Subject: inspection vehicle with a work arm

We build underwater vehicles to order, about 20 a year, each for a single survey or harbour contractor. Several of them now want a remotely operated vehicle that inspects at 600 m and also does light work with a five-function arm: four movements and a grip. Please design it.

With the arm stowed it must fit a deck cradle 1.4 m long, 0.85 m wide and 0.9 m high, lifting point included. It may weigh 160 kg in air. The lifting point must hold twice the vehicle's weight. If power fails, the vehicle should rise by itself.

It must hold station in 1.5 knots from ahead and 1 knot from the side. The arm should reach 0.6 m ahead of the frame, hold 10 kg at full stretch, grip things up to 75 mm across, and turn a valve handle round and round at 8 N m. The pilot needs a main camera that looks 50° up and down, and 5,000 lumens ahead. Our scanning sonar, 68 mm in diameter and about 230 mm tall, must see all round over the vehicle and be guarded against knocks.

Our winch carries 600 m of tether, 18 mm thick, with five 2.5 mm² cores and four single-mode fibres. The surface cabinet feeds it a fixed 340 V DC. Count on 300 V nominal and 3.6 kW at the vehicle.

It works in salt water from 0 to 30 °C, sealed to IP68. Repairs happen on deck with hand tools: a failed propulsion unit must come off without opening the main electronics. Customers also want to take the arm and everything that serves it off as one unit, and dive without it.

We are a machining shop with a few fitters. Batches are too small for moulds or casting patterns.

**Design reasoning**

**What the sea asks for**

At 600 m the pressure is 1,025 × 9.81 × 600 = 6.0 MPa. Every dry space has to stand that, so I want few of them, and round ones where I can.

For the current I take the full outline, about 0.73 × 0.83 m from ahead and 1.21 × 0.83 m from the side, with a drag coefficient of 1.2. At 1.5 knots ahead that is ½ × 1,025 × 0.77² × 0.606 × 1.2 = 221 N. At 1 knot from the side it is about 163 N. The tether's drag comes on top.

The usual small layout has two thrusters ahead, one across and one vertical. With units of about 125 N it has only 125 N sideways, which is too little. Four level thrusters turned 36° from the centreline give 4 × 125 × cos 36° = 405 N ahead and 4 × 125 × sin 36° = 294 N sideways at most, since two of them then run backwards. They also steer. Two vertical ones complete the set. All six are the same unit, so one spare with the longest cable covers them.

**Frame and float**

Most of the foam goes on top and most metal below, which keeps the vehicle upright without effort. The frame is HDPE sheet, 25 mm at the sides and 20 mm across. It doesn't corrode and just floats. A 20 kg steel frame would weigh about 17 kg in water. Foam of 400 kg/m³ lifts 0.625 kg a litre, so that frame needs 28 litres more, or at least 55 mm over the whole float. Ordinary light foam would crush at this depth, so the float is of a syntactic grade rated for 600 m.

The plates are routed and their edges rounded. M8 screws enter the edges and pull on barrel nuts, so the frame can be taken apart often without wearing threads in plastic. HDPE shrinks in cold water. The level thrusters' long screws therefore have conical spring washers, which follow the 0.13 mm that pad and deck lose.

The crane's pull has to be spread over the plastic deck. Two 316 angles, 40 × 40 × 4, lie under the deck and push up on it. Posts welded to them rise through the float to a hinged bail. At 2,900 N each angle carries 1,450 N at its middle, and bends with 725 N × 280 mm / 1,550 mm³ = 131 MPa, against a yield of about 205.

**Six thrusters without a shaft seal**

A propeller needs 1.4 N m at 2,200 rpm, or 322 W. A 450 W motor at 11,000 rpm drives it through a 5:1 planetary gearbox. A rotary seal here would run fast under 60 bar, and when it wears the motor floods. I use a magnetic coupling instead. It slips at 4 N m, above the drive's peak of 2.8, and only static seals are left.

The wall between the magnets is turned from titanium, 1.5 mm thick. It bears 6.0 × 14.75 / 1.5 = 59 MPa, and its high resistivity keeps eddy losses down. The propeller runs on water-fed acetal bushes over alumina sleeves, all of which can be changed. At 120 propellers a year a mould is out of the question, so they are laser-sintered in PA12. Housings are turned from 6061 and anodised. Four M5 screws hold each thruster in its saddle, and its cable ends in a plug.

**Dry electronics and a moving eye**

One 6061 tube holds the power board, control board, converter and fibre multiplexer. Its waist is 172 mm outside and 160 inside, so the wall carries 6.0 × 86 / 6 = 86 MPa. I estimate that the sea reaches a third of its buckling pressure. The flat bow cap works harder: 22 mm thick over 160 mm, it sees about 1.24 × 6.0 × (80/22)² = 98 MPa, and near double that at the edge of an inner connector port. The stern cap is as thick, and blind screw holes near its middle start from the stretched inner face, so it bears about as much. The junction can's 12 mm floor may see up to 1.24 × 6.0 × (42/12)² = 91 MPa, and again near double that at the edges of its two ports. The yield is about 240, so the stress at the holes of these three parts has to be worked out more closely before the pressure test.

The six thrusters take 9 A, the pump 2 and the converter 0.7: 11.7 A, or 3.5 kW at 300 V. The tether drops 57 V at full load, so every high-voltage load is chosen to accept 200 to 450 V.

The camera head turns about a fixed shaft, with its gear motor inside. About 3.2 kg hangs 0.10 m below the axis and asks for 2.7 N m at 60°. The drive gives 5.5 N m, and the rest is for two pressure seals whose drag has to be measured.

**An arm that doesn't feel the depth**

Electric joints would each need a dry housing, a large reduction and rotary seals at 60 bar, most of them out on the arm. With oil, a limp bladder holds the tank side at the sea's pressure, and hoses, valves and cylinders feel only their working pressure. Pump, valves and oil weigh some 15 kg, but they sit low, where weight helps.

Roll, slew and elbow share one cylinder: 20 mm bore, 10 mm rod, 64 mm stroke. At 140 bar it pulls 236 mm² × 14 MPa = 3.3 kN. On the roll crank's shortest lever, 30.5 mm, that makes 100 N m, of which I count on 95 after friction. Ten kilograms held 0.51 m out, with the arm's own weight, need about 62. Rolled to 45°, the slew needs 44 of its 90 N m and the elbow about 22 of its 50.

Reliefs open at 160 bar, so a pushed arm gives way before a cylinder bears more than 5.0 kN. I estimate 460 MPa in the 12 mm pins then, which is why they are of cold-drawn 316 with a yield of 690. Link plates, forearm and wrist block are milled from 6061.

The wrist has to turn without end, so a hollow gerotor motor drives it, and the jaw's rod runs through the middle. The jaw opens to 90 mm.

The acetal base is bolted to the skid floor, and a stud through a pillar ties it to the vehicle's floor. The two floors lie 152 mm apart and take the arm's 105 N m as about 700 N in their planes.

**Lines, building and parting**

Eleven thin hoses run from valves to arm, tied to the skid floor. Nine of them pass the shoulder in a slack loop. A stocking and shackle take the tether's pull, and a slack loop of 360 mm leads down to a small junction can.

The fitters pressure-test the housings first. They build floor, camera head and pod, lower the complete deck, add the sides, then float and tether. The skid comes last. It parts at six lug bolts, three post screws, one stud nut and two plugs. No hose is opened.

**Against the brief**

The self-opening jaw, the dummy sockets and the deck blocks named below aren't in the model that follows. The vehicle isn't released before that jaw is made and the buyer has answered the questions.

- Size: met. About 1.21 m long with hoses and stern lamp, 0.73 m wide over the lug bolts, 0.83 m high over the sonar's guard.
- Mass: met on estimate. The nominal figure is 120 kg, but with the deep-water foam my sum is 139.
- Lifting: to be tested by a proof lift. The angles hold 2,900 N, 2.1 times the estimated weight, but the pull goes on through the deck and the screws in its edges.
- Rising without power: to be tested with the jaw empty, missed while it grips and on the weighted wire proposed below. I expect it about 1 kg light, less what the tether weighs in water. Question to the buyer: how much is that per metre? The check valves keep the jaw shut, so a vehicle that grips something stays there. The jaw must open by itself when power fails, which costs some grip and drops its load. A valve that lets go without current isn't enough, as the seals' drag may outweigh those 10 N of lift. A spring has to push the jaw open, and behind its piston there is no room for one. The spring's place and force, and the valve, have still to be worked out.
- Current: from ahead, met on paper for the vehicle alone, missed with a long tether in the same current; from the side, not shown yet. About a quarter of each bow jet strikes the middle upright, which leaves some 355 N ahead, or 134 N over the drag. A metre of tether across 1.5 knots adds up to ½ × 1,025 × 0.77² × 0.018 × 1.2 = 6.6 N, so that covers only about 20 m of it. Question to the buyer: may a weighted wire of its own carry the tether to within 10 m of the vehicle? Those 10 m take 66 N, and leave 68 for errors in my thrust and drag. Without power, the vehicle then surfaces only as that wire is hauled in. Against 1 knot from the side each level thruster has to give 163 / (4 × sin 36°) = 69 N, or 82 with those 10 m of tether, two of them running backwards. Their thrust astern must be measured before release. The pump also lies under the edge of the port vertical jet.
- Reach: met, 0.69 m from the front of the skid to the fingertips.
- 10 kg at full stretch: met standing on the bottom, where the vertical thrusters must press with about 180 of their 250 N. Missed when swimming: the load tips with 98 N × 1.19 m = 117 N m, and the vehicle rights itself with at most 74. Question to the buyer: may a load in mid-water hang on its own float, 10 / 0.625 = 16 litres of our foam?
- Arm functions: five, met. There is no shoulder pitch. Straight ahead the arm holds but can't raise; with the elbow bent, rolling lifts about 0.2 m.
- Grip and valve handles: met, 90 mm and 9 N m, endless.
- Camera: 60° each way, to be tested at depth for the drag of the seals.
- Light: met; with the head level, three lamps give 6,000 lumens ahead. A fourth looks astern.
- Sonar: partly missed. Straight on the deck it would look into bail and strobe, so a 50 mm riser lifts its window to 0.78 m. The strobe ends at 0.77 m, and the bail falls to 0.75 m once the crane lets go. The guard's four posts are 10 mm steel tubes, set 30 mm deep in a tall HDPE collar. A knock of 900 N from the side bends each with 225 N × 54 mm / 85 mm³ = 143 MPa, against a yield of about 205. What the collar's two inserts in the foam can bear has still to be worked out. Each post shades about 10°, where a 16 mm acetal post would shade 16°. The tether and its slack loop still stand in view. Will the buyer accept what these and the posts shade?
- Supply: met, 3.5 kW. The 600 m of tether reach full depth only straight down, and the stretch from winch to sea comes off that. Question to the buyer: can the winch carry a longer one? Its voltage drop grows with it.
- 600 m, IP68 and cold water: to be tested.
- Thruster change: met, the pod stays shut. Four screws, a plug, a cable clip and some ties come undone. A vertical thruster comes out only after the bow one beside it.
- Diving without the arm: the skid comes off as asked, but the vehicle must then be trimmed again, with weights or foam that I have yet to work out. Two dummy sockets rated for 600 m come with it, to cap its loose plugs. So do two HDPE blocks 40 mm high for the deck, since the altimeter's transducer stands 8 mm below the side plates.

design.py (build123d, millimetres) builds the pieces and their assembly, and ends with product, the parts list, where each made piece names the folder of its shop programs. Its other words: bodies: what moves as one, the first standing still; joins: how the copies of a body hold; joints: a tree, each at 0 in the pose drawn; loops: pins that close a linkage; couples: gears, screws, belts and cables; order: each copy with the way it comes from, and how far; show: about six seconds of the product at work; carries: the load of its use; yearly: how many are made in a year; spec: the ratings, loads, sizes and flows of such a product; drives: what moves each axis; tools: tool points with their payload; balances: it walks, flies, swims or balances; harnesses: wires and cables with their ends, holds and runs, cut to length. Part 1 of 5:

FILE: design.py
"""Inspection ROV for 600 m with six thrusters, a tilting camera head and a five-function hydraulic arm on a skid.

The bow points to -y and port is +x.
"""
import functools
from contextlib import contextmanager
from dataclasses import dataclass
from math import acos, atan2, cos, degrees, pi, radians, sin, sqrt, tan

from build123d import *


# ---------------------------------------------------------------- sizes
# Frame
WIDTH, SIDE_T, PLATE_T, EDGE_R = 710, 25, 20, 5
INNER = WIDTH / 2 - SIDE_T
SKID_H = 153
SKID_ROW, FLOOR_ROW, DECK_ROW = 33, 185, 520  # heights of the screw rows, at the middle of each plate
SKID_UNDER, FLOOR_UNDER, DECK_UNDER = (z - PLATE_T / 2 for z in (SKID_ROW, FLOOR_ROW, DECK_ROW))
SKID_TOP, FLOOR_TOP, DECK_TOP = (z + PLATE_T / 2 for z in (SKID_ROW, FLOOR_ROW, DECK_ROW))
SCREW_PITCH = 200
SCREW_YS = [SCREW_PITCH * k for k in range(-2, 3)]
STERN = 445
BOLT_HOLE, HEAD_HOLE, SINK = 8.5, 17, 10
BARREL_D, BARREL_HOLE, BARREL_IN, EDGE_DEPTH = 14, 14.2, 20, 34
UPRIGHT_YS, UPRIGHT_W = (-410, -15, 300), 94
LUG_YS, LUG_T, LUG_Z = (-340, -38, 335), 3, 137
LUG_HOLES = [(-28, 0), (28, 0), (0, 30)]
BAY = 120  # half the width between the cheeks
CHEEK_X = BAY + PLATE_T / 2
CHEEK_TOP_YS, CHEEK_FOOT_YS = (-350, -292), (-366, -332)
SKID_POSTS = [(-160, -335, 90), (145, -215, 90), (0, 420, 0)]  # x, y, turn
# Cable ties, each through a pair of holes: x, y, heading and height of the bundle's middle over the plate
FLOOR_TIES = {f"{hand} {name}": (side * x, *rest) for side, hand in ((1, "port"), (-1, "starboard")) for name, x, *rest in (
    ("shoulder", 136, -112, 90, 4), ("corner", 205, -268, 0, 6),
    ("rail fore", 305, -160, 90, 3), ("rail middle", 305, 22, 90, 3), ("rail aft", 305, 178, 90, 3))}
DECK_TIES = {"deck aft": (310, 45, 90, -6.5), "deck fore": (310, -240, 90, -6.5)}
SKID_TIES = {"skid aft": (-240, -86, 75, 12), "skid middle": (-252, -130, 75, 12), "skid fore": (-309, -365, 87, 10)}
TIE_HOLE, TIE_SPAN = 5.5, 14
LOOM_CLIP, LOOM_EYE = (157, 225), (18, 10.5)

# Float
# The foam is rated for 600 m. With it the vehicle weighs 139 kg, and floats level and about 1 kg light in the sea.
FLOOD_DEPTH = 72
FLOAT_HALF, FLOAT_BOW, FLOAT_R = 326, -440, 12
NOTCH_HALF, NOTCH_Y = 135, -165
FLOAT_BASE_T, FLOAT_T, FLOAT_STEP, STEP_SLOPE, STEP_R = 42, 128, 32, 30, 10
FLOAT_TOP = DECK_TOP + FLOAT_BASE_T + FLOAT_T
FLOAT_HOLE, FLOAT_WASHER_T, FLOAT_STUD_OVER = 10, 3, 15
WELL_X, WELL_D, WELL_R = 156, 145, 4
POCKET_X, POCKET_Y, POCKET_D = 186, 188, 85
FLOAT_BOLTS_FORE, FLOAT_BOLTS_AFT = [(-162, -148), (162, -148)], [(-146, 280), (146, 280)]
SONAR, SONAR_D = (251, -365), 68
RISER_D, RISER_BORE, RISER_H, RISER_TOP_T, RISER_PCD = 70, 48, 50, 15, 59
GUARD_D, GUARD_T, GUARD_POST_H, GUARD_ROOF_T, GUARD_PCD, GUARD_FIX, GUARD_SINK = 150, 62, 54, 8, 112, 56, 3
GUARD_FOOT_T, GUARD_SEAT, GUARD_POST_D = 12, 30, 10  # under the collar's screws; depth and diameter of the posts' seats
SKID_FLOAT_H, SKID_FLOAT_SINK = 100, 16
SKID_FLOAT, SKID_FLOAT_AT, SKID_FLOAT_BOLT = (250, 390), (-5, -215), 90
TRIM_FLOAT, TRIM_FLOAT_AT, TRIM_FLOAT_BOLT = (110, 130), (217, -347), 27

# Load frame and tether termination
BEAM_Y, BEAM_HALF, BEAM_LEG, BEAM_T = 89, 280, 40, 4
BEAM_BOLT_XS, BEAM_BOLT_Y = (-265, -70, 70, 265), 24
POST_W, POST_EYE, POST_T, BAIL_Z = 58, 30, 8, 678
TETHER_EYE, TETHER_EYE_Z, TETHER_POST_W = 20, 28, 38
BAIL_ROD, BAIL_HALF, BAIL_ANGLE, BAIL_R = 14, 60, 56, 21
SLEEVE_D, SLEEVE_BORE, SLEEVE_L, STAY_D, STAY_BORE = 22, 17, 160, 16, 13
HANGER_T, ANODE_Z = 5, 56
CAN_Y, CAN_D, CAN_BORE, CAN_H, CAN_FLOOR, CAN_PCD, CAN_PORT_X, CAN_LID_T = 235, 104, 84, 96, 12, 94, 14, 10
CAN_WAIST, CAN_RIM = 92, 18
TETHER_D, FIBRE_D, CLIP_EYE = 18, 12, (14, 7.4)
STROP_D, STROP_L, STROP_EYE, STOCKING_D, STOCKING_L = 5, 145, 8.5, 22, 120
SHACKLE_D, SHACKLE_R, SHACKLE_L = 8, 12, 28
GRIP_H, RESTRICTOR_R, RESTRICTOR_ANGLE = 30, 120, 35
SERVICE_LOOP = 360  # from the restrictor to the stocking; a level lead over the bow, the longest way, takes 330 of it
FIBRE_TAIL, FIBRE_COIL = 550, 76  # on each side of the splice

# Thruster: z along the axis, 0 at the duct's inlet
VECTOR_ANGLE = 36
DUCT_D, DUCT_BORE, DUCT_L, DUCT_PCD = 156, 130, 72, 146
PROP_D, PROP_PITCH, BLADES = 126, 115, 4
BODY_D, BODY_WAIST, BODY_BORE, BODY_PCD = 60, 58.8, 46, 53
SPIDER_T, BODY_FRONT, BODY_REAR, TAIL_T = 4, -8, -148, 10
WEB_FRONT, WEB_REAR, MOTOR_L, GEARBOX_L, DRIVER_L = -111, -116, 60, 30, 14
MAGNET_Z, MAGNET_L, CAN_END, STUB_D, GEAR_RATIO = 10, 26, 40, 10, 5
INNER_MAGNET_Z = MAGNET_Z - 2
DRIVE_FIT = 0.01  # interference of the sun and of the inner magnet rotor on their ground shafts
STUB_SLEEVE, CAN_SLEEVE, THRUST_DISC = (STUB_D, 13, 18), (30, 34, 8), (STUB_D, 28, 1.5)  # bore, diameter and length
STUB_END = CAN_END + STUB_SLEEVE[2] + 2 * THRUST_DISC[2]
HUB_FACES = CAN_END + THRUST_DISC[2] + 2.3, STUB_END - THRUST_DISC[2] - 2.3  # a flange and 0.3 of end play lie beyond each
HUB_D, HUB_MOUTH, HUB_SEAT, MOUTH_SEAT = 46, 2, 17, 41
SADDLE_Z, SADDLE_T, SADDLE_H, SADDLE_HALF, FIN_T, FIN_R = -67, 44, 84, 35, 6, 5.2
COLLAR_WALL, COLLAR_HALF, COLLAR_SCREW, COLLAR_EARS = 4, 47, 42, (9, 5)
PAD_H, PAD_L = 40, 60
SPLIT = 0.5  # each half of a clamp stops this far short of the middle
THRUSTER_Z = DECK_UNDER - PAD_H - SADDLE_H
BOW_DUCT, STERN_DUCT, LIFT_Z = (270, -168), (190, 370), 434

# Electronics pod
POD_D, POD_WAIST, POD_BORE, POD_L, POD_Y, POD_Z = 180, 172, 160, 410, -130, 300
POD_CAP_T, POD_PCD, POD_SADDLE_YS, POD_BOLT, POD_EAR = 22, 170, (-97, 235), 110, 24
PORT_D, PORT_PITCH, SOCKET_H, PLUG_L = 12.7, 1.27, 22, 40  # 1/2-20 UNF bulkhead connector
SHELL, FEED_SHELL = 16, 18
TRAY_T, TRAY_DROP, TRAY_HALF, TRAY_BOW, TRAY_NECK, TRAY_TONGUE, TRAY_FLANGE = 3, 45, 65.8, -100, 245, 26, 33
TRAY_SCREWS = [(-14, -22), (14, -22)]
POD_EARTHS, CAN_EARTH, TAIL_EARTH = [(-8, 12), (8, 12)], (0, 26), (12, 0)
LEAK_PROBE = (0, -92)
STANDOFF_H, BOARD_T = 10, 1.6
POWER_BOARD, POWER_BOARD_Y = (116, 110), 180
CONTROL_BOARD, CONTROL_BOARD_Y = (116, 125), -22
VALVE_BOARD, BOARD_INSET = (160, 36), 5
UNIT_Y, UNIT_X, UNIT_HOLES = 83, 31, [(-20, -31), (20, 31)]
SHOE_XS, SHOE_L, SHOE_PLAY, SHOE_SCREWS = (18, 62), 54, 0.05, [(28, -18), (28, 18)]

# Camera head: origin on the tilt axis
TILT_Y, TILT_Z, TILT_RANGE = -400, 502, 60
TILT_HALF, TILT_FRONT, TILT_BACK, TILT_H, TILT_END_T = 88, -26, 46, 60, 12
TILT_SPIGOT, TILT_SEAL, SEAL_W, FACE_SEAL_DEPTH = 3, 3.35, 2.7, 1.5
TILT_JOURNAL, TILT_TRACK, TILT_STUB, TILT_PIN = 12, 10, 9, 3  # bearing seat, seal track, hub seat and its cross pin
TILT_SCREWS = [(y, z) for y in (-19, 39) for z in (-23, 23)]
MODULE, WHEEL_TEETH, PINION_TEETH, GEAR_W, BACKLASH = 1, 28, 18, 8, 0.06
GEAR_L, GEAR_PIN, WHEEL_HUB, PINION_HUB = 15, 11.5, 22, 14.5
GEAR_CENTRES = MODULE * (WHEEL_TEETH + PINION_TEETH) / 2
GEAR_FLOOR, MOTOR_WEB, TILT_MOTOR_L, TILT_PORT_X = 65, 4, 86, -52
GEAR_X = GEAR_FLOOR + 4
TILT_MOTOR_SCREWS, POT_SCREWS = [(0, -9.5), (0, 9.5)], [(12, -13.5), (12, 13.5)]
SHELF_T, SHELF_HALF = 15, 116
SHELF_SCREWS = [(x, y) for x in (-34, 34) for y in (-6, 34)]
RAIL_T, RAIL_SCREWS = 4, [(-54, -14), (54, -14)]
CAMERA_DROP, CAMERA_D, CAMERA_L, CAMERA_FACE, CAMERA_PCD, PORT_T = 102, 100, 145, -92, 90, 18
CAMERA_WAIST = 98.5  # locates the camera in its clamp
EYE_X, EYE_D, EYE_WAIST, EYE_L, EYE_FACE = 82, 34, 30, 100, -90
CLAMP_Y, CLAMP_T, CLAMP_BOLT, CLAMP_EAR = -27, 25, 108, 29
LAMP_D, LAMP_HEAD_D, LAMP_L, LAMP_H, LAMP_GRIP, LAMP_CLAMP_T, LAMP_FOOT = 52, 74, 105, 46, 52, 20, 10
LOW_LAMP, LAMP_RISER_H, STERN_LAMP, HEAD_LAMP = (303, -453), 22, (-288, 420), (12, 28)
HOOP, HOOP_D, HOOP_BORE, HOOP_H, HOOP_T = (-64, 72), 96, 68, 54, 15
ALTIMETER, ALTIMETER_D, HOLDER_H, HOLDER_SCREW = (-214, -458), 44, 88, 26
TRANSDUCER, TRANSDUCER_SCREW = (-170, -268), 21

# Arm
SHOULDER = (-257, -676, 100)  # where the slew pin crosses the roll axis
BASE_X0, BASE_X1, BASE_Y, BASE_WALL, BASE_GAP, BASE_CAP_H = -48, 210, 156, 28, 39, 58
BASE_DEPTH = 2 * BASE_WALL + BASE_GAP
BASE_BOLTS = [(x, BASE_Y + y) for x in (-32, 32, 160) for y in (BASE_WALL / 2, BASE_DEPTH - BASE_WALL / 2)]
BASE_STUD, BASE_RECESS = (100, BASE_Y + BASE_DEPTH - BASE_WALL / 2), (48, 3)
ROLL_D, ROLL_SQUARE, ROLL_PLAY, KNUCKLE_L, KNUCKLE_H, SPIGOT_L = 32, 24, 0.1, 78, 50, 32
ROLL_SOCKET = ROLL_SQUARE + 0.02
LEVER, ANCHOR, ELBOW_LEVER, LUG_W, LUG_EYE = 45, 188, 37, 7.8, 10
ROLL_ANCHOR_Z, SLEW_LEVER_ANGLE, ELBOW_LEVER_ANGLE = 38, 40, 45
LINK_L, LINK_APEX, LINK_GAP, LINK_T, RIB_T = 232, (53, 102.5), 76, 10, 2
LINK_PINS = [(0, 0), LINK_APEX, (ANCHOR, 0), (LINK_L, 0)]
PIN_D, PIN_END_D, BUSH_D, RAM_Z, END_PLAY = 12, 10, 16, 19, 0.2
PIN_JOURNAL = PIN_D - 0.12  # the bushes close by 0.05 when they are pressed in
RAM_D, RAM_BORE, ROD_D, STROKE, RAM_FLOOR, RAM_MOUTH, RAM_FLATS = 32, 20, 10, 64, 15, 116, 28
ROD_GROUND, ROD_BORE = ROD_D - 0.03, ROD_D + 0.1  # f8, and the bore that backs its seal
ROD_SEAL_ROOM, WIPER_ROOM, ROD_GUIDE = (15, 4), (14, 3), (12, 8)  # diameter and length
RAM_PORTS, PISTON_L, ROD_L, CLEVIS_SHORT, CLEVIS_LONG = (17.5, 94.5), 13, 109, 32, 48
ELBOW_ANGLE, FOREARM_Z = 37, (-30, 4)
WRIST_OFFSET, WRIST_REAR, WRIST_L, WRIST_W, WRIST_H = 39, 80, 55, 118, 64
FOREARM_SCREWS = [(-51, -16), (-37, -16)]
WRIST_PORTS = [(19 * k, 16) for k in range(-2, 3)]
WRIST_COVER_T, WRIST_COVER_SCREWS = 5, [(x, z) for x in (-51, 51) for z in (-45, -10)]
NOSE_L, NOSE_PCD, NOSE_FLANGE, SPINDLE_D = 58, 68, 12, 20
GEROTOR_D, GEROTOR_Z, GEROTOR_NIP, GEROTOR_PINS = 56, (-11, 6), 0.1, [(-15, -17), (15, -17)]
TAIL_D, TAIL_STEP, THRUST_Z, NOSE_SEAL = 22, -25.5, (10.5, 14.5), 28
PALM_Z, PALM_W, JAW_FLOOR, JAW_STROKE = 60, 50, -49, 12
FINGER_PIVOT, FINGER_LEVER, FINGER_L, TINE_ROOT, TINE_PIN = (92, 24), (17, -12), 88, 42, (62, -4)
FINGER_BOLT_D, FINGER_BOLT_THREAD, LINK_SLOT_FLOOR = 8, 6, 6
JAW_PIN, JAW_LINK_T, CROSSHEAD_Z, ROD_PIN_Z, ROD_END_Z = (90, 6), 8, 72, 77.5, 83.5

# Hydraulic supply
MANIFOLD_AT, MANIFOLD, VALVE_PITCH, COVER_H, COVER_WALL = (-205, 265), (200, 130, 30), 34, 68, 12
VALVE_XS = [VALVE_PITCH * k for k in range(-2, 3)]
VALVE_Y, VALVE_SCREWS, OUTLET_ZS, GALLERY_YS, GALLERY_Z = -23, [(-10, 8), (10, 8)], (22, 8), (-30, -3), 9
GASKET_T, GASKET_SET = 3, 2.3  # free and squeezed
COVER_SCREWS = [(x, y) for x in (-93, 0, 93) for y in (-58, 58)] + [(x, 10) for x in (-93, 93)]
MANIFOLD_SCREWS = [(x, y) for x in (-51, 51) for y in (12, 52)]
VALVE_BOARD_Y, COVER_PORT_Z, COVER_BLEED = 31, 36, (-45, MANIFOLD[1] / 2, 43)
PUMP_X, PUMP_Y, PUMP_Z, PUMP_D, PUMP_L = 245, -40, 105, 100, 420
CRADLE_YS, BAND_YS, CRADLE_SCREW, PUMP_PORT_YS, PUMP_SOCKET_Y = (20, 220), (40, 175), 35, (285, 308, 331), 360
BLADDER_AT, BLADDER = (0, 103), (180, 230, 70)
BLADDER_SCREWS = [(x, y) for x in (-82, 82) for y in (-107, 107)]
FITTING_L, NIPPLE, ELBOW_H, ELBOW_L, PENETRATOR_H = 30, (5, 13), 7, 18, 22
OIL_BAR, RELIEF_BAR, OIL_PORT = 140, 160, 5
RELIEF_H = 15

DRILL_POINT, LEAD_IN = 140, 30

# Standard parts: coarse pitch; socket head diameter, height and key; washer bore, diameter and thickness; nut across flats, hexagon height and height
PITCH = {3: 0.5, 4: 0.7, 5: 0.8, 6: 1, 8: 1.25, 10: 1.5, 12: 1.75}
CAP_HEAD = {3: (5.5, 3, 2.5), 4: (7, 4, 3), 5: (8.5, 5, 4), 6: (10, 6, 5), 8: (13, 8, 6), 12: (18, 12, 10)}
BUTTON_HEAD = {3: (5.7, 1.65, 2), 4: (7.6, 2.2, 2.5), 5: (9.5, 2.75, 3), 6: (10.5, 3.3, 4), 8: (14, 4.4, 5)}
WASHER = {5: (5.3, 10, 1), 6: (6.4, 12, 1.6), 8: (8.4, 16, 1.6)}
LOCK_NUT = {5: (8, 4.7, 6.2), 6: (10, 5.2, 7), 8: (13, 6.8, 9.2), 12: (18, 10.8, 14.4)}

HDPE, ACETAL, ALU, STEEL = "HDPE", "acetal (POM)", "aluminium 6061-T6", "stainless steel 316"
FOAM = "foam"
WHITE, BLACK, ANODISED, BRIGHT, YELLOW = "#f4f4f0 plastic", "#17181a plastic", "#1a1b1e anodised", "stainless steel", "#f2bc1c paint"
X, Y, Z = Vector(1, 0, 0), Vector(0, 1, 0), Vector(0, 0, 1)
ON_BASE = (Align.CENTER, Align.CENTER, Align.MIN)
SIDES = (1, -1)  # port, starboard


# ---------------------------------------------------------------- features
@dataclass
class Bore:
    """A hole or thread as the drawing calls it out. kind: drill, flat, ream, bore, sink, lead, tap, male or female."""
    kind: str
    at: Vector
    way: Vector
    d: float
    depth: float
    through: bool = False
    pitch: float = 0

    @property
    def pilot(self):
        """Diameter and full depth of a tapped hole's drilling."""
        return round((self.d - self.pitch) * 20) / 20, self.depth + 3 * self.pitch


PIECES, MAKERS, CALLOUTS = {}, {}, []


def piece(name, **entry):
    """Enters a piece in the parts list, and keeps its holes with its function."""
    def enter(function):
        @functools.cache
        @functools.wraps(function)
        def maker():
            CALLOUTS.clear()
            shape = function()
            maker.holes = list(CALLOUTS)
            return shape
        maker.piece, maker.material = name, entry.get("material")
        PIECES[name], MAKERS[name] = entry, maker
        return maker
    return enter


def made(name, material, finish, **more):
    return piece(name, folder=name.lower().replace(" ", "_"), material=material, finish=finish, **more)


def bought(name, what, material, finish, **more):
    return piece(name, bought=what, material=material, finish=finish, **more)


def polar(radius, angle):
    return radius * cos(radians(angle)), radius * sin(radians(angle))


def bolt_circle(diameter, count, start=0.0, centre=(0, 0)):
    return shifted([polar(diameter / 2, start + 360 * k / count) for k in range(count)], *centre)


def shifted(points, dx, dy):
    return [(x + dx, y + dy, *r) for x, y, *r in points]


def flipped(points):
    return [(-x, *rest) for x, *rest in reversed(points)]


def both_sides(points):
    return [*points, *flipped(points)]


def outline(corners, plane=Plane.XY):
    """A sketch through corners (x, y) or (x, y, radius)."""
    area = sum(a[0] * b[1] - a[1] * b[0] for a, b in zip(corners, [*corners[1:], corners[0]]))
    corners = list(corners if area > 0 else reversed(corners))
    with BuildSketch(plane) as sketch:
        Polygon(*[c[:2] for c in corners], align=None)
        for x, y, radius in (c for c in corners if len(c) == 3):
            fillet(sketch.vertices().sort_by_distance((x, y, 0))[0], radius)
    return sketch.sketch


def rectangle(x0, x1, y0, y1, *radius):
    return [(x0, y0, *radius), (x1, y0, *radius), (x1, y1, *radius), (x0, y1, *radius)]


def pad(corners, start, end, plane=Plane.XY, mode=Mode.ADD):
    """Extrudes an outline from one height above its plane to another."""
    extrude(outline(corners, plane.offset(start)), end - start, dir=plane.z_dir, mode=mode)


def pocket(corners, start, end, plane=Plane.XY):
    pad(corners, start, end, plane, Mode.SUBTRACT)


def boss(points, d, start, end, plane=Plane.XY, mode=Mode.ADD):
    with Locations(plane.offset(start)), Locations(*points):
        Cylinder(d / 2, end - start, align=ON_BASE, mode=mode)


def opening(points, d, start, end, plane=Plane.XY):
    boss(points, d, start, end, plane, Mode.SUBTRACT)


def hexagon(flats, start, end, mode=Mode.ADD):
    pad(bolt_circle(flats / cos(pi / 6), 6), start, end, mode=mode)


def turned(profile, mode=Mode.ADD):
    """Revolves corners (diameter, z) or (diameter, z, radius) about z."""
    revolve(outline([(d / 2, *rest) for d, *rest in profile], Plane.XZ), Axis.Z, mode=mode)


def ring(bore, outside, start, end, mode=Mode.ADD):
    turned(rectangle(bore, outside, start, end), mode)


def groove(inner, outer, middle, width):
    ring(inner, outer, middle - width / 2, middle + width / 2, Mode.SUBTRACT)


def holes(kind, points, way, d, depth, through=False, pitch=None):
    """Holes from points (x, y, z) along way. Drilled ones end in the drill's point, tapped ones in their pilot."""
    bores = [Bore(kind, Vector(point), way, d, depth, through, (pitch or PITCH[d]) if kind == "tap" else 0) for point in points]
    CALLOUTS.extend(bores)
    tip_d, tip_z = bores[0].pilot if kind == "tap" else (d, depth)
    profile = [(0, 0), (d, 0), (d, depth), (0, depth)]
    if kind == "sink":
        profile = [(0, 0), (d, 0), (0, d / 2)]
    elif kind == "lead":
        profile[1] = (d + 2 * depth * tan(radians(LEAD_IN)), 0)
    elif kind == "ream" and not through:
        profile[3:] = [(d - 0.3, depth), (d - 0.3, depth + 1.5), (0, depth + 1.5 + (d - 0.3) / 2 / tan(radians(DRILL_POINT / 2)))]
    elif kind in ("drill", "tap") and not through:
        profile[3:] = [(tip_d, depth), (tip_d, tip_z)] * (kind == "tap") + [(0, tip_z + tip_d / 2 / tan(radians(DRILL_POINT / 2)))]
    with BuildPart(mode=Mode.PRIVATE) as room:
        turned(profile)
    with Locations(*[along(point, way) for point in points]):
        add(room.part, mode=Mode.SUBTRACT)


def thread(kind, d, pitch, start, end):
    """Calls out a male or female thread from one point, or one height on the z axis, to another."""
    start, end = (Vector(p) if isinstance(p, tuple) else Z * p for p in (start, end))
    CALLOUTS.append(Bore(kind, start, (end - start).normalized(), d, (end - start).length, pitch=pitch))


def at_x(x, points):
    return [(x, y, z) for y, z in points]


def at_y(y, points):
    return [(x, y, z) for x, z in points]


def at_z(z, points):
    return [(x, y, z) for x, y in points]


def round_faces(part, radius, ends=(0, -1)):
    """Rounds all edges of a plate's lowest and highest face."""
    levels = part.faces().filter_by(Plane.XY).group_by(Axis.Z)
    fillet([edge for end in ends for face in levels[end] for edge in face.edges()], radius)


def barrel_seats(points, way):
    """Screw holes into a plate's edge, each with a cross hole for its barrel nut."""
    holes("drill", [Vector(x, y, PLATE_T) + way * BARREL_IN for x, y in points], -Z, BARREL_HOLE, PLATE_T, True)
    holes("drill", at_z(PLATE_T / 2, points), way, BOLT_HOLE, EDGE_DEPTH)


def sunk_holes(points, way, thickness, sink, d=BOLT_HOLE, head=HEAD_HOLE):
    holes("drill", points, way, d, thickness, True)
    holes("flat", points, way, head, sink)


def anode_seat(point, way):
    """A tapped hole in a face that looks along way. It is masked from anodising, as are all threads and the seats between metal pieces"""
    holes("tap", [point], -way, 5, 9)


def along(point, way, x_dir=None):
    """The place at a point with its z axis along way."""
    return Location(Plane(Vector(point), x_dir=x_dir, z_dir=way))


def spot(frame, *point):
    return (frame * Pos(*point)).position


def heading(frame, way):
    return spot(frame, *way) - frame.position


def level_thruster(centre, side, outward):
    """A vectored thruster's place, with its y axis up."""
    axis = Vector(side * outward * sin(radians(VECTOR_ANGLE)), cos(radians(VECTOR_ANGLE)), 0)
    return along(Vector(side * centre[0], centre[1], THRUSTER_Z) - axis * DUCT_L / 2, axis, Z.cross(axis))


CENTRE = [(0, 0)]
LEVEL_THRUSTERS = {"port bow": level_thruster(BOW_DUCT, 1, 1), "starboard bow": level_thruster(BOW_DUCT, -1, 1),
                   "port stern": level_thruster(STERN_DUCT, 1, -1), "starboard stern": level_thruster(STERN_DUCT, -1, -1)}
LIFT_THRUSTERS = {"port vertical": Pos(WELL_X, 0, LIFT_Z), "starboard vertical": Pos(-WELL_X, 0, LIFT_Z)}
SADDLE_BOLTS, COLLAR_SCREWS = (both_sides([(x, -13), (x, 13)]) for x in (25, COLLAR_SCREW))
BODY_SCREWS, DUCT_SCREWS = bolt_circle(BODY_PCD, 4, 45), bolt_circle(DUCT_PCD, 4, 45)
MOTOR_SCREWS = both_sides([(13, 0)])
OUTER_PORTS, INNER_PORTS = [polar(57, -30 + 30 * k) for k in range(9)], bolt_circle(50, 4, 45)
CAN_SCREWS, CAN_PORTS = bolt_circle(CAN_PCD, 4, 45), both_sides([(CAN_PORT_X, 0)])
HUB_SCREWS = [polar(17, angle) for angle in (-20, -90, -160)]
LAMP_SCREWS = both_sides([(LAMP_FOOT, 0)])
FLOOR_LAMPS = [*both_sides([LOW_LAMP]), STERN_LAMP]
FOOT_SCREWS = both_sides([(18, 0)])  # under the sonar and the strobe
RISER_SCREWS = bolt_circle(RISER_PCD, 4, 45)
STROBE = (-POCKET_X, POCKET_Y)
HOLDER_SCREWS = both_sides([(HOLDER_SCREW, 24)])
TRANSDUCER_SCREWS = both_sides([(TRANSDUCER_SCREW, 0)])
GUARD_POSTS, GUARD_SCREWS = bolt_circle(GUARD_PCD, 4, 45), both_sides([(GUARD_FIX, 0)])
BEAM_BOLTS = [(x, s * (BEAM_Y + BEAM_BOLT_Y)) for x in BEAM_BOLT_XS for s in SIDES]
ARM_STUD = shifted([BASE_STUD], *SHOULDER[:2])
TRIM_WEIGHT, TRIM_SCREWS = (235, 418), both_sides([(35, 0)])  # it is cut to size in the tank
SKID_FLOAT_BOLTS = [(x, y + s * d) for (x, y), d in ((SKID_FLOAT_AT, SKID_FLOAT_BOLT), (TRIM_FLOAT_AT, TRIM_FLOAT_BOLT)) for s in SIDES]


# ---------------------------------------------------------------- frame
def upright_front(y):
    """An upright's leading edge, from the top rail down to the bottom rail."""
    return [(y, 508, 9), (y, 332, 40), (y + 66, 296, 30), (y + 62, 225, 18)]


def upright_back(y):
    """Its trailing edge, from the bottom rail up."""
    return [(y + 122, 225, 12), (y + 146, 280, 70), (y + 138, 328, 35), (y + UPRIGHT_W, 356, 35), (y + UPRIGHT_W, 508, 9)]


def side_screws(side, rows, lug_holes):
    """Sunk screws for the cross plates, and the lugs' bolt holes, from the outer face."""
    face = SIDE_T * (side > 0)
    sunk_holes([(y, z, face) for y in SCREW_YS for z in rows], -Z * side, SIDE_T, SINK)
    holes("drill", [p for y in LUG_YS for p in at_z(face, shifted(lug_holes, y, LUG_Z))], -Z * side, BOLT_HOLE, SIDE_T, True)


def side_plate(side):
    fore, middle, aft = UPRIGHT_YS
    inner, outer = (0, -1)[::side]
    with BuildPart() as plate:
        pad([(-452, SKID_H, 28), (457, SKID_H, 30), (457, 212, 25), (aft + 128, 238, 15), *upright_back(aft)[1:], (457, 508, 20),
             (457, 587, 20), (-35, 587, 150), (-105, 604, 150), (-452, 604, 25), (-452, 508, 25), *upright_front(fore), (-452, 225, 28)], 0, SIDE_T)
        pocket([*upright_back(fore), (-108, 508, 9), (-108, 470, 22), (middle, 470, 9), *upright_front(middle)[1:]], 0, SIDE_T)
        pocket([*upright_back(middle)[:-1], (middle + UPRIGHT_W, 470, 9), (116, 470, 22), (116, 508, 9), *upright_front(aft)], 0, SIDE_T)
        round_faces(plate, EDGE_R, [inner])
        opening([(-410 + 72 * k, 565) for k in range(5)], 54, 0, SIDE_T)
        opening([(-54 + 53 * k, 555) for k in range(10)], 40, 0, SIDE_T)
        opening([(fore + 47, 447), (middle + 47, 434), (aft + 47, 447)], 58, 0, SIDE_T)
        for dy, z, d in ((46, 362, 44), (92, 317, 30), (105, 268, 40)):
            opening([(y + dy, z) for y in UPRIGHT_YS], d, 0, SIDE_T)
        round_faces(plate, EDGE_R, [outer])
        side_screws(side, (FLOOR_ROW, DECK_ROW), LUG_HOLES[2:])
    return plate.part


@made("Port side", HDPE, WHITE)
def make_port_side():
    return side_plate(1)


@made("Starboard side", HDPE, WHITE)
def make_starboard_side():
    return side_plate(-1)


def skid_side(side):
    with BuildPart() as plate:
        pad([(-492, 0, 18), (457, 0, 25), (457, 70, 20), (425, 82, 20), (412, SKID_H, 12), (-402, SKID_H, 15), (-440, 80, 30), (-492, 64, 22)], 0, SIDE_T)
        for y0, y1 in ((-355, -70), (-5, 350)):
            pocket(rectangle(y0, y1, 70, 120, 20), 0, SIDE_T)
        round_faces(plate, EDGE_R)
        side_screws(side, (SKID_ROW,), LUG_HOLES[:2])
    return plate.part


@made("Port skid side", HDPE, WHITE)
def make_port_skid_side():
    return skid_side(1)


@made("Starboard skid side", HDPE, WHITE)
def make_starboard_skid_side():
    return skid_side(-1)


def side_seats():
    for side in SIDES:
        barrel_seats([(side * INNER, y) for y in SCREW_YS], -X * side)


def tie_holes(ties):
    holes("drill", [p for x, y, angle, _ in ties.values() for p in at_z(PLATE_T, bolt_circle(TIE_SPAN, 2, angle + 90, (x, y)))], -Z, TIE_HOLE, PLATE_T, True)


def twin_windows(*windows):
    for window in windows:
        pocket(window, 0, PLATE_T)
        pocket(flipped(window), 0, PLATE_T)


@made("Deck", HDPE, WHITE)
def make_deck():
    with BuildPart() as deck:
        pad(both_sides([(BAY, NOTCH_Y - 12, 15), (BAY, -455, 40), (146, -520, 22), (318, -520, 28), (INNER, -455, 60), (INNER, STERN, 20)]), 0, PLATE_T)
        twin_windows(rectangle(172, 300, -486, -448, 12))  # hand holds
        opening(both_sides([(WELL_X, 0)]), WELL_D, 0, PLATE_T)
        pocket(rectangle(-32, 32, -96, 96, 8), 0, PLATE_T)
        opening([(0, CAN_Y)], 56, 0, PLATE_T)
        round_faces(deck, EDGE_R)
        twin_windows(rectangle(20, 290, 350, 412, 20), rectangle(20, 118, 290, 328, 15), rectangle(68, 146, 145, 252, 20), rectangle(226, 290, 145, 235, 20),
                     rectangle(246, 288, -72, 72, 20), rectangle(195, 290, -190, -142, 20), rectangle(160, 204, -418, -305, 20))
        opening([SONAR], RISER_BORE, 0, PLATE_T)
        side_seats()
        tie_holes(DECK_TIES)
        holes("flat", [(x, y, PLATE_T) for x, y, *_ in DECK_TIES.values()], -Z, 22, 5)  # lets the ties pass under the float
        saddles = [tuple(spot(place, x, 0, SADDLE_Z + z))[:2] for place in LEVEL_THRUSTERS.values() for x, z in SADDLE_BOLTS]
        sunk_holes(at_z(PLATE_T, saddles), -Z, PLATE_T, SINK, 6.6, 19)
        sunk_holes(at_z(PLATE_T, shifted(HOLDER_SCREWS, *ALTIMETER)), -Z, PLATE_T, SINK, 6.6, 13)
        sunk_holes(at_z(PLATE_T, [*BEAM_BOLTS, *both_sides([(CHEEK_X, y) for y in CHEEK_TOP_YS])]), -Z, PLATE_T, SINK)
        holes("drill", at_z(PLATE_T, FLOAT_BOLTS_FORE + FLOAT_BOLTS_AFT), -Z, BOLT_HOLE, PLATE_T, True)
        holes("drill", at_z(PLATE_T, shifted(CAN_SCREWS, 0, CAN_Y) + shifted(RISER_SCREWS, *SONAR) + shifted(FOOT_SCREWS, *STROBE)), -Z, 5.5, PLATE_T, True)
    return deck.part


@made("Floor", HDPE, WHITE)
def make_floor():
    reliefs = [(INNER - depth, y + dy, 10) for y in LUG_YS for dy, depth in ((-28, 0), (-17, 5), (17, 5), (28, 0))]  # for the inner lugs
    with BuildPart() as floor:
        pad(both_sides([(62, -350, 25), (146, -517, 22), (320, -517, 22), (INNER, -455, 60), *reliefs, (INNER, STERN, 20)]), 0, PLATE_T)
        twin_windows([(182, -486, 10), (282, -486, 10), (282, -290, 15), (182, -290, 15)], rectangle(30, 122, -245, -130, 20),
                     rectangle(168, 282, -245, -130, 20), rectangle(30, 282, -68, 195, 20), rectangle(30, 282, 260, 392, 20))
        round_faces(floor, EDGE_R)
        side_seats()
        tie_holes(FLOOR_TIES)
        holes("drill", at_z(PLATE_T, both_sides([LOOM_CLIP])), -Z, 5.5, PLATE_T, True)
        sunk_holes(at_z(0, both_sides([(CHEEK_X, y) for y in CHEEK_FOOT_YS])), Z, PLATE_T, SINK)
        sunk_holes([(x, y, PLATE_T) for x, y, _ in SKID_POSTS], -Z, PLATE_T, SINK)
        sunk_holes(at_z(0, both_sides([(POD_BOLT, y) for y in POD_SADDLE_YS])), Z, PLATE_T, SINK)
        holes("drill", [p for lamp in FLOOR_LAMPS for p in at_z(PLATE_T, shifted(LAMP_SCREWS, *lamp))], -Z, 5.5, PLATE_T, True)
        holes("drill", at_z(PLATE_T, shifted(TRIM_SCREWS, *TRIM_WEIGHT)), -Z, 6.6, PLATE_T, True)
        holes("drill", at_z(PLATE_T, ARM_STUD), -Z, BOLT_HOLE, PLATE_T, True)
        sunk_holes(at_z(PLATE_T, shifted(TRANSDUCER_SCREWS, *TRANSDUCER)), -Z, PLATE_T, SINK, 5.5, 11)
    return floor.part


@made("Skid floor", HDPE, WHITE)
def make_skid_floor():
    with BuildPart() as floor:
        pad([(-INNER, -535, 30), (-35, -535, 25), (-35, -412, 20), (95, -412, 20), (95, -535, 30), (INNER, -535, 30), (INNER, STERN, 20), (-INNER, STERN, 20)], 0, PLATE_T)
        for window in ((138, 288, -495, -418), (-285, -136, -298, -148), (-288, -98, -66, 194)):
            pocket(rectangle(*window, 18), 0, PLATE_T)
        pocket(rectangle(98, PUMP_X - PUMP_D / 2, -70, 150, 18), 0, PLATE_T)  # for the port vertical thruster's jet
        for window in ((-85, 185, 235, 392), (-285, -115, 345, 405), (-95, 95, -280, -150), (-62, 62, -100, -40), (-55, 55, 10, 195),
                       (180, 285, -295, -100), (215, 285, 250, 392), (30, 150, -378, -315)):
            pocket(rectangle(*window, 18), 0, PLATE_T)
        for x, y in ((PUMP_X - PUMP_D / 2, BAND_YS[1]), *[(PUMP_X + PUMP_D / 2, y) for y in BAND_YS]):
            pocket(rectangle(x - 8, x + 8, y - 7, y + 7, 6.5), 0, PLATE_T)  # for the pump's band clamps
        round_faces(floor, EDGE_R)
        side_seats()
        tie_holes(SKID_TIES)
        sunk_holes([(x, y, 0) for x, y, _ in SKID_POSTS], Z, PLATE_T, SINK)
        holes("drill", at_z(PLATE_T, shifted(BASE_BOLTS, *SHOULDER[:2]) + ARM_STUD + SKID_FLOAT_BOLTS), -Z, BOLT_HOLE, PLATE_T, True)
        cradles = [(PUMP_X + s * CRADLE_SCREW, y) for s in SIDES for y in CRADLE_YS]
        holes("drill", at_z(PLATE_T, shifted(MANIFOLD_SCREWS, *MANIFOLD_AT) + cradles + shifted(BLADDER_SCREWS, *BLADDER_AT)), -Z, 6.6, PLATE_T, True)
    return floor.part


CHIN = Vector(-430, 318), Vector(-384, 262)  # the cheek's slanted edge, which carries a cable clip
CHIN_WAY = (CHIN[1] - CHIN[0]).normalized()
CLIP_SEAT = along(CHIN[0] + CHIN_WAY * 40 + Z * PLATE_T / 2, CHIN_WAY.cross(Z), CHIN_WAY)


def p_clip(d, eye):
    with BuildPart() as clip:
        pad(rectangle(-6, eye[0], -6, 6), 0, 2)
        boss([eye], 2 * eye[1] - 0.4, -6, 6, Plane.XZ)
        opening([eye], d, -6, 6, Plane.XZ)
        opening(CENTRE, 5.3, 0, 2)
    return clip.part


@bought("Cable clip", "nylon P-clip for 12 mm cable", "PA6", WHITE, grams=2)
def make_cable_clip():
    return p_clip(FIBRE_D, CLIP_EYE)


@bought("Loom clip", "nylon P-clip for 16 mm cable", "PA6", WHITE, grams=3)
def make_loom_clip():
    return p_clip(16, LOOM_EYE)


@made("Cheek", HDPE, WHITE)
def make_cheek():
    with BuildPart() as cheek:
        pad([(-384, FLOOR_TOP, 6), (-314, FLOOR_TOP, 6), (-314, 240, 25), (-382, 312, 40), (-382, 445, 25), (-270, 462, 20),
             (-270, DECK_UNDER, 6), (-430, DECK_UNDER, 6), (CHIN[0].X, CHIN[0].Y, 35), (CHIN[1].X, CHIN[1].Y, 30)], 0, PLATE_T)
        round_faces(cheek, 3)
        barrel_seats([(y, DECK_UNDER) for y in CHEEK_TOP_YS], -Y)
        barrel_seats([(y, FLOOR_TOP) for y in CHEEK_FOOT_YS], Y)
        holes("drill", at_z(PLATE_T, shifted(HUB_SCREWS, TILT_Y, TILT_Z)), -Z, 5.5, PLATE_T, True)
        holes("tap", [CLIP_SEAT.position], heading(CLIP_SEAT, -Z), 5, 16)
    return cheek.part


@made("Skid post", HDPE, WHITE)
def make_skid_post():
    height = FLOOR_UNDER - SKID_TOP
    with BuildPart() as post:
        pad(rectangle(-25, 25, 0, height, 2), 0, PLATE_T)
        barrel_seats(CENTRE, Y)
        barrel_seats([(0, height)], -Y)
    return post.part


@made("Skid lug", STEEL, BRIGHT)
def make_skid_lug():
    with BuildPart() as lug:
        pad(both_sides([(42, -13, 5), (42, 4, 8), (11, 43, 7)]), 0, LUG_T)
        opening(LUG_HOLES, BOLT_HOLE, 0, LUG_T)
    return lug.part


# ---------------------------------------------------------------- floats
FLOAT_OUTLINE = both_sides([(NOTCH_HALF, NOTCH_Y, 16), (NOTCH_HALF, FLOAT_BOW, 24), (FLOAT_HALF, FLOAT_BOW, 20), (FLOAT_HALF, STERN, 20)])
CROWN_OUTLINE = both_sides([(400, -500, 40), (400, 74, 40), (285, 74, 90), (215, 112, 90), (118, 112, 25), (118, 426, 112)])


def flood_rooms(height):
    """Free-flooding rooms under the quarters. Empty, they balance the arm at the bow; other skids have them filled with blocks of foam"""
    room = [(243, -130, 15), (306, -130, 15), (306, 425, 15), (68, 425, 15), (68, 82, 15), (128, 82, 15), (128, 304, 15), (166, 304, 15),
            (166, 245, 15), (243, 245, 15)]
    for corners in (room, flipped(room)):
        pocket(corners, 0, height)


def float_openings(height):
    opening(both_sides([(WELL_X, 0)]), WELL_D, 0, height)
    opening(both_sides([(POCKET_X, POCKET_Y)]), POCKET_D, 0, height)
    opening([SONAR], SONAR_D + 4, 0, height)
    pocket(rectangle(-47, 47, -108, 114, 12), 0, height)  # round the lifting bail
    pocket(rectangle(-54, 54, 178, 392, 50), 0, height)  # round the tether's termination


@made("Float base", FOAM, YELLOW)
def make_float_base():
    with BuildPart() as slab:
        pad(FLOAT_OUTLINE, 0, FLOAT_BASE_T)
        round_faces(slab, 3)
        float_openings(FLOAT_BASE_T)
        flood_rooms(FLOAT_BASE_T)
        holes("drill", at_z(FLOAT_BASE_T, FLOAT_BOLTS_FORE + FLOAT_BOLTS_AFT), -Z, FLOAT_HOLE, FLOAT_BASE_T, True)
    return slab.part


def float_quarters():
    """What is left of the float when its top is cut away on both sides of its spine."""
    low = FLOAT_T - FLOAT_STEP
    with BuildPart() as crown:
        pad(rectangle(-500, 500, -600, 600), 0, low)
        extrude(outline(CROWN_OUTLINE, Plane.XY.offset(low)), FLOAT_STEP, taper=STEP_SLOPE)
        floor = crown.faces().filter_by(Plane.XY).sort_by(Axis.Z)[1]
        fillet([*floor.inner_wires()[0].edges(), *crown.faces().sort_by(Axis.Z)[-1].edges()], STEP_R)
    return crown.part


QUARTER_OUTLINE = both_sides([(FLOAT_HALF + 40, -500, 20), (FLOAT_HALF + 40, 40, 40), (FLOAT_HALF, 130, 60), (FLOAT_HALF, STERN, 20)])


def quarter_edge():
    """The rounded edge of the low quarters, which runs out ahead of the step."""
    with BuildPart() as slab:
        pad(QUARTER_OUTLINE, 0, FLOAT_T - FLOAT_STEP)
        round_faces(slab, FLOAT_R, [-1])
    with BuildPart() as waste:
        pad(rectangle(-400, 400, 0, 500), 20, FLOAT_T - FLOAT_STEP)
        add(slab.part, mode=Mode.SUBTRACT)
    return waste.part


@made("Float", FOAM, YELLOW)
def make_float():
    with BuildPart() as block:
        pad(FLOAT_OUTLINE, 0, FLOAT_T)
        round_faces(block, FLOAT_R, [-1])
        round_faces(block, 3, [0])
        add(float_quarters(), mode=Mode.INTERSECT)
        add(quarter_edge(), mode=Mode.SUBTRACT)
        float_openings(FLOAT_T)
        tops = [face for face in block.faces().filter_by(Plane.XY) if face.center().Z > 1]
        fillet([edge for face in tops for wire in face.inner_wires() for edge in wire.edges()], WELL_R)
        flood_rooms(FLOOD_DEPTH)
        holes("drill", at_y(STERN, both_sides([(200, FLOOD_DEPTH - 6)])), -Y, FLOAT_HOLE, 20, True)  # let the air out
        holes("drill", at_z(FLOAT_T, FLOAT_BOLTS_FORE), -Z, FLOAT_HOLE, FLOAT_T, True)
        holes("drill", at_z(FLOAT_T - FLOAT_STEP, FLOAT_BOLTS_AFT), -Z, FLOAT_HOLE, FLOAT_T - FLOAT_STEP, True)
        holes("flat", at_z(FLOAT_T, shifted(GUARD_SCREWS, *SONAR)), -Z, 14, 20)
    return block.part


def skid_float(size, bolt):
    with BuildPart() as block:
        pad(rectangle(-size[0] / 2, size[0] / 2, -size[1] / 2, size[1] / 2, 16), 0, SKID_FLOAT_H)
        round_faces(block, FLOAT_R, [-1])
        opening([(0, -bolt), (0, bolt)], 46, SKID_FLOAT_H - SKID_FLOAT_SINK, SKID_FLOAT_H)
        holes("drill", at_z(SKID_FLOAT_H - SKID_FLOAT_SINK, [(0, -bolt), (0, bolt)]), -Z, FLOAT_HOLE, SKID_FLOAT_H - SKID_FLOAT_SINK, True)
    return block.part


@made("Skid float", FOAM, "#17181a paint")
def make_skid_float():
    return skid_float(SKID_FLOAT, SKID_FLOAT_BOLT)


@made("Trim float", FOAM, "#17181a paint")
def make_trim_float():
    return skid_float(TRIM_FLOAT, TRIM_FLOAT_BOLT)


@made("Float washer", STEEL, BRIGHT)
def make_float_washer():
    with BuildPart() as disc:
        ring(BOLT_HOLE, 44, 0, FLOAT_WASHER_T)
    return disc.part


@made("Guard ring", HDPE, WHITE)
def make_guard_ring():
    """A tall collar, so that the thin posts stand free for a short way only"""
    with BuildPart() as base:
        ring(SONAR_D + 4, GUARD_D, 0, GUARD_T)
        round_faces(base, 3, [-1])
        holes("flat", at_z(GUARD_T, GUARD_POSTS), -Z, GUARD_POST_D + 0.2, GUARD_SEAT)
        holes("tap", at_z(GUARD_T - GUARD_SEAT, GUARD_POSTS), -Z, 5, 14)
        sunk_holes(at_z(GUARD_T, GUARD_SCREWS), -Z, GUARD_T, GUARD_T - GUARD_FOOT_T, 6.6, 13)
    return base.part


@made("Guard post", STEEL, BRIGHT)
def make_guard_post():
    with BuildPart() as post:
        ring(GUARD_POST_D - 4, GUARD_POST_D, 0, GUARD_SEAT + GUARD_POST_H)
    return post.part


@made("Guard roof", HDPE, WHITE)
def make_guard_roof():
    with BuildPart() as roof:
        boss(CENTRE, GUARD_PCD + 20, 0, GUARD_ROOF_T)
        round_faces(roof, 3, [-1])
        sunk_holes(at_z(GUARD_ROOF_T, GUARD_POSTS), -Z, GUARD_ROOF_T, GUARD_SINK, 5.5, 11)
    return roof.part


# ---------------------------------------------------------------- load frame and tether termination
@made("Load beam", STEEL, BRIGHT)
def make_load_beam():
    """An angle under the deck, with its heel on the x axis"""
    with BuildPart() as beam:
        pad([(0, 0), (BEAM_LEG, 0), (BEAM_LEG, BEAM_T), (BEAM_T, BEAM_T), (BEAM_T, BEAM_LEG), (0, BEAM_LEG)], -BEAM_HALF, BEAM_HALF, Plane.YZ)
        holes("drill", [(x, BEAM_BOLT_Y, 0) for x in BEAM_BOLT_XS], Z, 9, BEAM_T, True)
    return beam.part


POST_FOOT = [(POST_W / 2, DECK_UNDER - BEAM_LEG + 6 - BAIL_Z, 2), (POST_W / 2, DECK_UNDER - BAIL_Z)]


@made("Lifting post", STEEL, BRIGHT)
def make_lifting_post():
    with BuildPart() as post:
        pad(both_sides([*POST_FOOT, (POST_EYE / 2, 18, 14)]), 0, POST_T)
        opening(CENTRE, STAY_BORE, 0, POST_T)
    return post.part

@made("Tether post", STEEL, BRIGHT)
def make_tether_post():
    """The after lifting post. Its upper eye stands clear of the float, and takes the tether's shackle"""
    with BuildPart() as post:
        pad(both_sides([*POST_FOOT, (TETHER_POST_W / 2, TETHER_EYE_Z + TETHER_POST_W / 2, 18)]), 0, POST_T)
        opening(CENTRE, STAY_BORE, 0, POST_T)
        opening([(0, TETHER_EYE_Z)], TETHER_EYE, 0, POST_T)
    return post.part


@made("Thruster hanger", STEEL, BRIGHT)
def make_thruster_hanger():
    top = DECK_UNDER - 8 - LIFT_Z - SADDLE_Z
    with BuildPart() as hanger:
        pad(both_sides([(SADDLE_HALF, -SADDLE_T / 2, 6), (SADDLE_HALF, SADDLE_T / 2, 10), (25, top, 4)]), 0, HANGER_T)
        opening(SADDLE_BOLTS, 6.6, 0, HANGER_T)
        opening([(0, ANODE_Z)], 6.6, 0, HANGER_T)  # for the anode
    return hanger.part


@made("Bail sleeve", STEEL, BRIGHT)
def make_bail_sleeve():
    with BuildPart() as sleeve:
        ring(SLEEVE_BORE, SLEEVE_D, -SLEEVE_L / 2, SLEEVE_L / 2)
    return sleeve.part


@made("Bail stay", STEEL, BRIGHT)
def make_bail_stay():
    """Keeps the posts apart when the bolt is tightened"""
    with BuildPart() as stay:
        ring(STAY_BORE, STAY_D, POST_T - BEAM_Y, BEAM_Y - POST_T)
    return stay.part


BAIL_FOOT = 30  # each end lies this far along the sleeve
BAIL_CORNER = BAIL_HALF - BAIL_R


@made("Lifting bail", STEEL, BRIGHT)
def make_lifting_bail():
    """A triangular link for the crane's shackle."""
    corner = BAIL_CORNER + BAIL_R / tan(radians(BAIL_ANGLE / 2))
    start = BAIL_CORNER - BAIL_FOOT
    with BuildPart() as bail:
        with BuildLine():
            FilletPolyline((start, 0), (corner, 0), (0, corner * tan(radians(BAIL_ANGLE))), (-corner, 0), (-start, 0), radius=BAIL_R)
        with BuildSketch(Plane.YZ.offset(start)):
            Circle(BAIL_ROD / 2)
        sweep()
    return bail.part


@made("Junction can", ALU, ANODISED)
def make_junction_can():
    with BuildPart() as can:
        turned([(0, 0), (CAN_D - 2, 0), (CAN_D, 1), (CAN_D, CAN_H), (CAN_BORE + 1.2, CAN_H), (CAN_BORE, CAN_H - 1.5), (CAN_BORE, CAN_FLOOR), (0, CAN_FLOOR)])
        ring(CAN_WAIST, CAN_D, CAN_RIM, CAN_H - CAN_RIM, Mode.SUBTRACT)
        holes("tap", at_z(0, CAN_SCREWS), Z, 5, 12)
        holes("tap", at_z(CAN_H, CAN_SCREWS), -Z, 5, 12)
        holes("tap", at_z(0, CAN_PORTS), Z, PORT_D, CAN_FLOOR, True, PORT_PITCH)
    return can.part


def spigot(bore, start, end):
    """Corners of a sealing spigot for that bore, from its led-in tip to its shoulder."""
    return [(bore - 1.2, start), (bore - 0.08, start + (1 if end > start else -1)), (bore - 0.08, end)]


def seal_groove(bore, middle):
    """For an O-ring of 2 mm cord, squeezed by a fifth."""
    groove(bore - 3.2, bore, middle, SEAL_W)


LID_ANODE = (0, -34, CAN_LID_T), Z


@made("Junction lid", ALU, ANODISED)
def make_junction_lid():
    with BuildPart() as lid:
        turned([(0, -10), *spigot(CAN_BORE, -10, 0), (CAN_D, 0), (CAN_D, CAN_LID_T - 1), (CAN_D - 2, CAN_LID_T), (0, CAN_LID_T)])
        seal_groove(CAN_BORE, -5.5)
        holes("tap", [(0, 0, CAN_LID_T)], -Z, 24, CAN_LID_T + 10, True, 1.5)
        holes("tap", at_z(-10, [CAN_EARTH]), Z, 4, 9)
        holes("drill", at_z(CAN_LID_T, CAN_SCREWS), -Z, 5.5, CAN_LID_T, True)
        anode_seat(*LID_ANODE)
    return lid.part


# ---------------------------------------------------------------- thruster
BODY_SHOULDERS = [SADDLE_Z - side * (SADDLE_T / 2 + END_PLAY) for side in SIDES]


@made("Thruster housing", ALU, ANODISED)
def make_thruster_housing():
    with BuildPart() as housing:
        turned([(BODY_BORE + 1.2, BODY_REAR), (BODY_D, BODY_REAR), (BODY_D, BODY_FRONT), (BODY_BORE + 1.2, BODY_FRONT), (BODY_BORE, BODY_FRONT - 1.5),
                (BODY_BORE, WEB_FRONT), (0, WEB_FRONT), (0, WEB_REAR), (BODY_BORE, WEB_REAR), (BODY_BORE, BODY_REAR + 1.5)])
        ring(BODY_WAIST, BODY_D, *BODY_SHOULDERS, Mode.SUBTRACT)  # its shoulders pass the thrust to the saddle
        holes("drill", [(0, 0, WEB_REAR)], Z, 14, WEB_FRONT - WEB_REAR, True)
        holes("tap", at_z(BODY_FRONT, BODY_SCREWS), -Z, 3, 9)
        holes("tap", at_z(BODY_REAR, BODY_SCREWS), Z, 3, 9)
        holes("drill", at_z(WEB_REAR, MOTOR_SCREWS), Z, 4.5, WEB_FRONT - WEB_REAR, True)
    return housing.part


@made("Barrier can", "titanium grade 2", "titanium")
def make_barrier_can():
    """Parts the dry magnet rotor from the wet one, and carries the propeller's stub axle"""
    tip, end, land = BODY_FRONT - 12, STUB_END - 0.3, CAN_SLEEVE[0] - 0.1  # the stub stops short, so that the hub cap clamps sleeve and discs
    with BuildPart() as can:
        turned([(26.5, tip), *spigot(BODY_BORE, tip, BODY_FRONT), (BODY_D, BODY_FRONT), (BODY_D, -SPIDER_T), (land, -SPIDER_T), (land, CAN_SLEEVE[2]),
                (29.5, CAN_SLEEVE[2] + 1), (29.5, CAN_END - 0.5), (28.5, CAN_END), (STUB_D - 0.04, CAN_END), (STUB_D - 0.04, end - 0.5), (STUB_D - 1, end), (0, end),
                (0, CAN_END - 4), (26.5, CAN_END - 4)])
        seal_groove(BODY_BORE, BODY_FRONT - 6.5)
        holes("tap", [(0, 0, end)], -Z, 5, 10)
        holes("drill", at_z(-SPIDER_T, BODY_SCREWS), -Z, 3.4, -BODY_FRONT - SPIDER_T, True)
    return can.part


@made("Tail cap", ALU, ANODISED)
def make_tail_cap():
    with BuildPart() as cap:
        turned([(36, -12), *spigot(BODY_BORE, -12, 0), (BODY_D, 0), (BODY_D, TAIL_T - 4), (44, TAIL_T - 4), (36, TAIL_T), (0, TAIL_T), (0, 0), (36, 0)])
        seal_groove(BODY_BORE, -6.5)
        holes("tap", [(0, 0, TAIL_T)], -Z, 12, TAIL_T, True, 1.5)
        holes("tap", at_z(0, [TAIL_EARTH]), Z, 3, 5.5)
        holes("drill", at_z(TAIL_T - 4, BODY_SCREWS), -Z, 3.4, TAIL_T - 4, True)
    return cap.part


@made("Duct", ACETAL, "#16407c plastic")
def make_duct():
    with BuildPart() as duct:
        turned([(139, 0, 1), (DUCT_D, 0, 2), (DUCT_D, 24, 100), (DUCT_D - 12, DUCT_L, 2), (DUCT_BORE + 5, DUCT_L, 1), (DUCT_BORE, 46, 60), (DUCT_BORE, 12, 20)])
        holes("tap", at_z(0, DUCT_SCREWS), Z, 4, 12)
    return duct.part


@made("Duct spider", ALU, "aluminium")
def make_duct_spider():
    with BuildPart() as spider:
        with BuildSketch():
            Circle(DUCT_PCD / 2 + 5)
            Circle(DUCT_PCD / 2 - 5, mode=Mode.SUBTRACT)
            with PolarLocations(DUCT_PCD / 4, 8):
                Rectangle(DUCT_PCD / 2, 5)
            Circle(BODY_D / 2 + 1)
            Circle(CAN_SLEEVE[0] / 2 + 0.1, mode=Mode.SUBTRACT)
        extrude(amount=SPIDER_T)
        holes("drill", at_z(SPIDER_T, BODY_SCREWS), -Z, 3.4, SPIDER_T, True)
        holes("drill", at_z(SPIDER_T, DUCT_SCREWS), -Z, 4.5, SPIDER_T, True)
    return spider.part


def propeller_blade():
    """A Kaplan blade of even pitch, lofted through (radius, chord, thickness) and trimmed to the duct."""
    with BuildPart() as blade:
        for radius, chord, thickness in ((16, 30, 6), (32, 37, 5), (48, 45, 3.6), (64, 52, 2.6)):
            angle = degrees(atan2(PROP_PITCH, 2 * pi * radius))
            with BuildSketch(Plane.YZ.offset(radius)), Locations((0, 26)):
                SlotOverall(chord, thickness, rotation=angle)
        loft()
        Cylinder(PROP_D / 2, DUCT_L, align=ON_BASE, mode=Mode.INTERSECT)
    return blade.part


@made("Propeller", "PA12", BLACK)
def make_propeller():
    """At 2200 rpm it takes 1.4 N m and gives about 125 N with its duct."""
    inner, outer = HUB_FACES
    with BuildPart() as propeller:
        turned([(0, HUB_MOUTH), (HUB_D, HUB_MOUTH), (HUB_D, outer - 10, 12), (30, outer), (0, outer)])
        blade = propeller_blade()
        with PolarLocations(0, BLADES):
            add(blade)
        turned([(0, HUB_MOUTH), (40.4, HUB_MOUTH), (40.4, MAGNET_Z + MAGNET_L), (32, MAGNET_Z + MAGNET_L), (32, inner), (0, inner)], Mode.SUBTRACT)
        with Locations((0, 0, inner - 2.5)), PolarLocations(19, BLADES, 60):  # these pump water through the bushes
            Cylinder(2, 10, rotation=(0, 90, 0), mode=Mode.SUBTRACT)
        holes("ream", [(0, 0, inner)], Z, HUB_SEAT, outer - inner, True)
        holes("bore", [(0, 0, HUB_MOUTH)], Z, MOUTH_SEAT, MAGNET_Z - HUB_MOUTH)
    return propeller.part


def flanged_bush(bore, d, length, flange_d, flange_t):
    """The flange lies below z = 0 and the stem, which is a press fit in a seat of d, above."""
    with BuildPart() as bush:
        turned([(bore, -flange_t), (flange_d, -flange_t), (flange_d, 0), (d + 0.05, 0), (d + 0.05, length - 0.8), (d - 0.6, length), (bore, length)])
    return bush.part


WATER_GROOVE = 2.8, 0.8  # width and depth
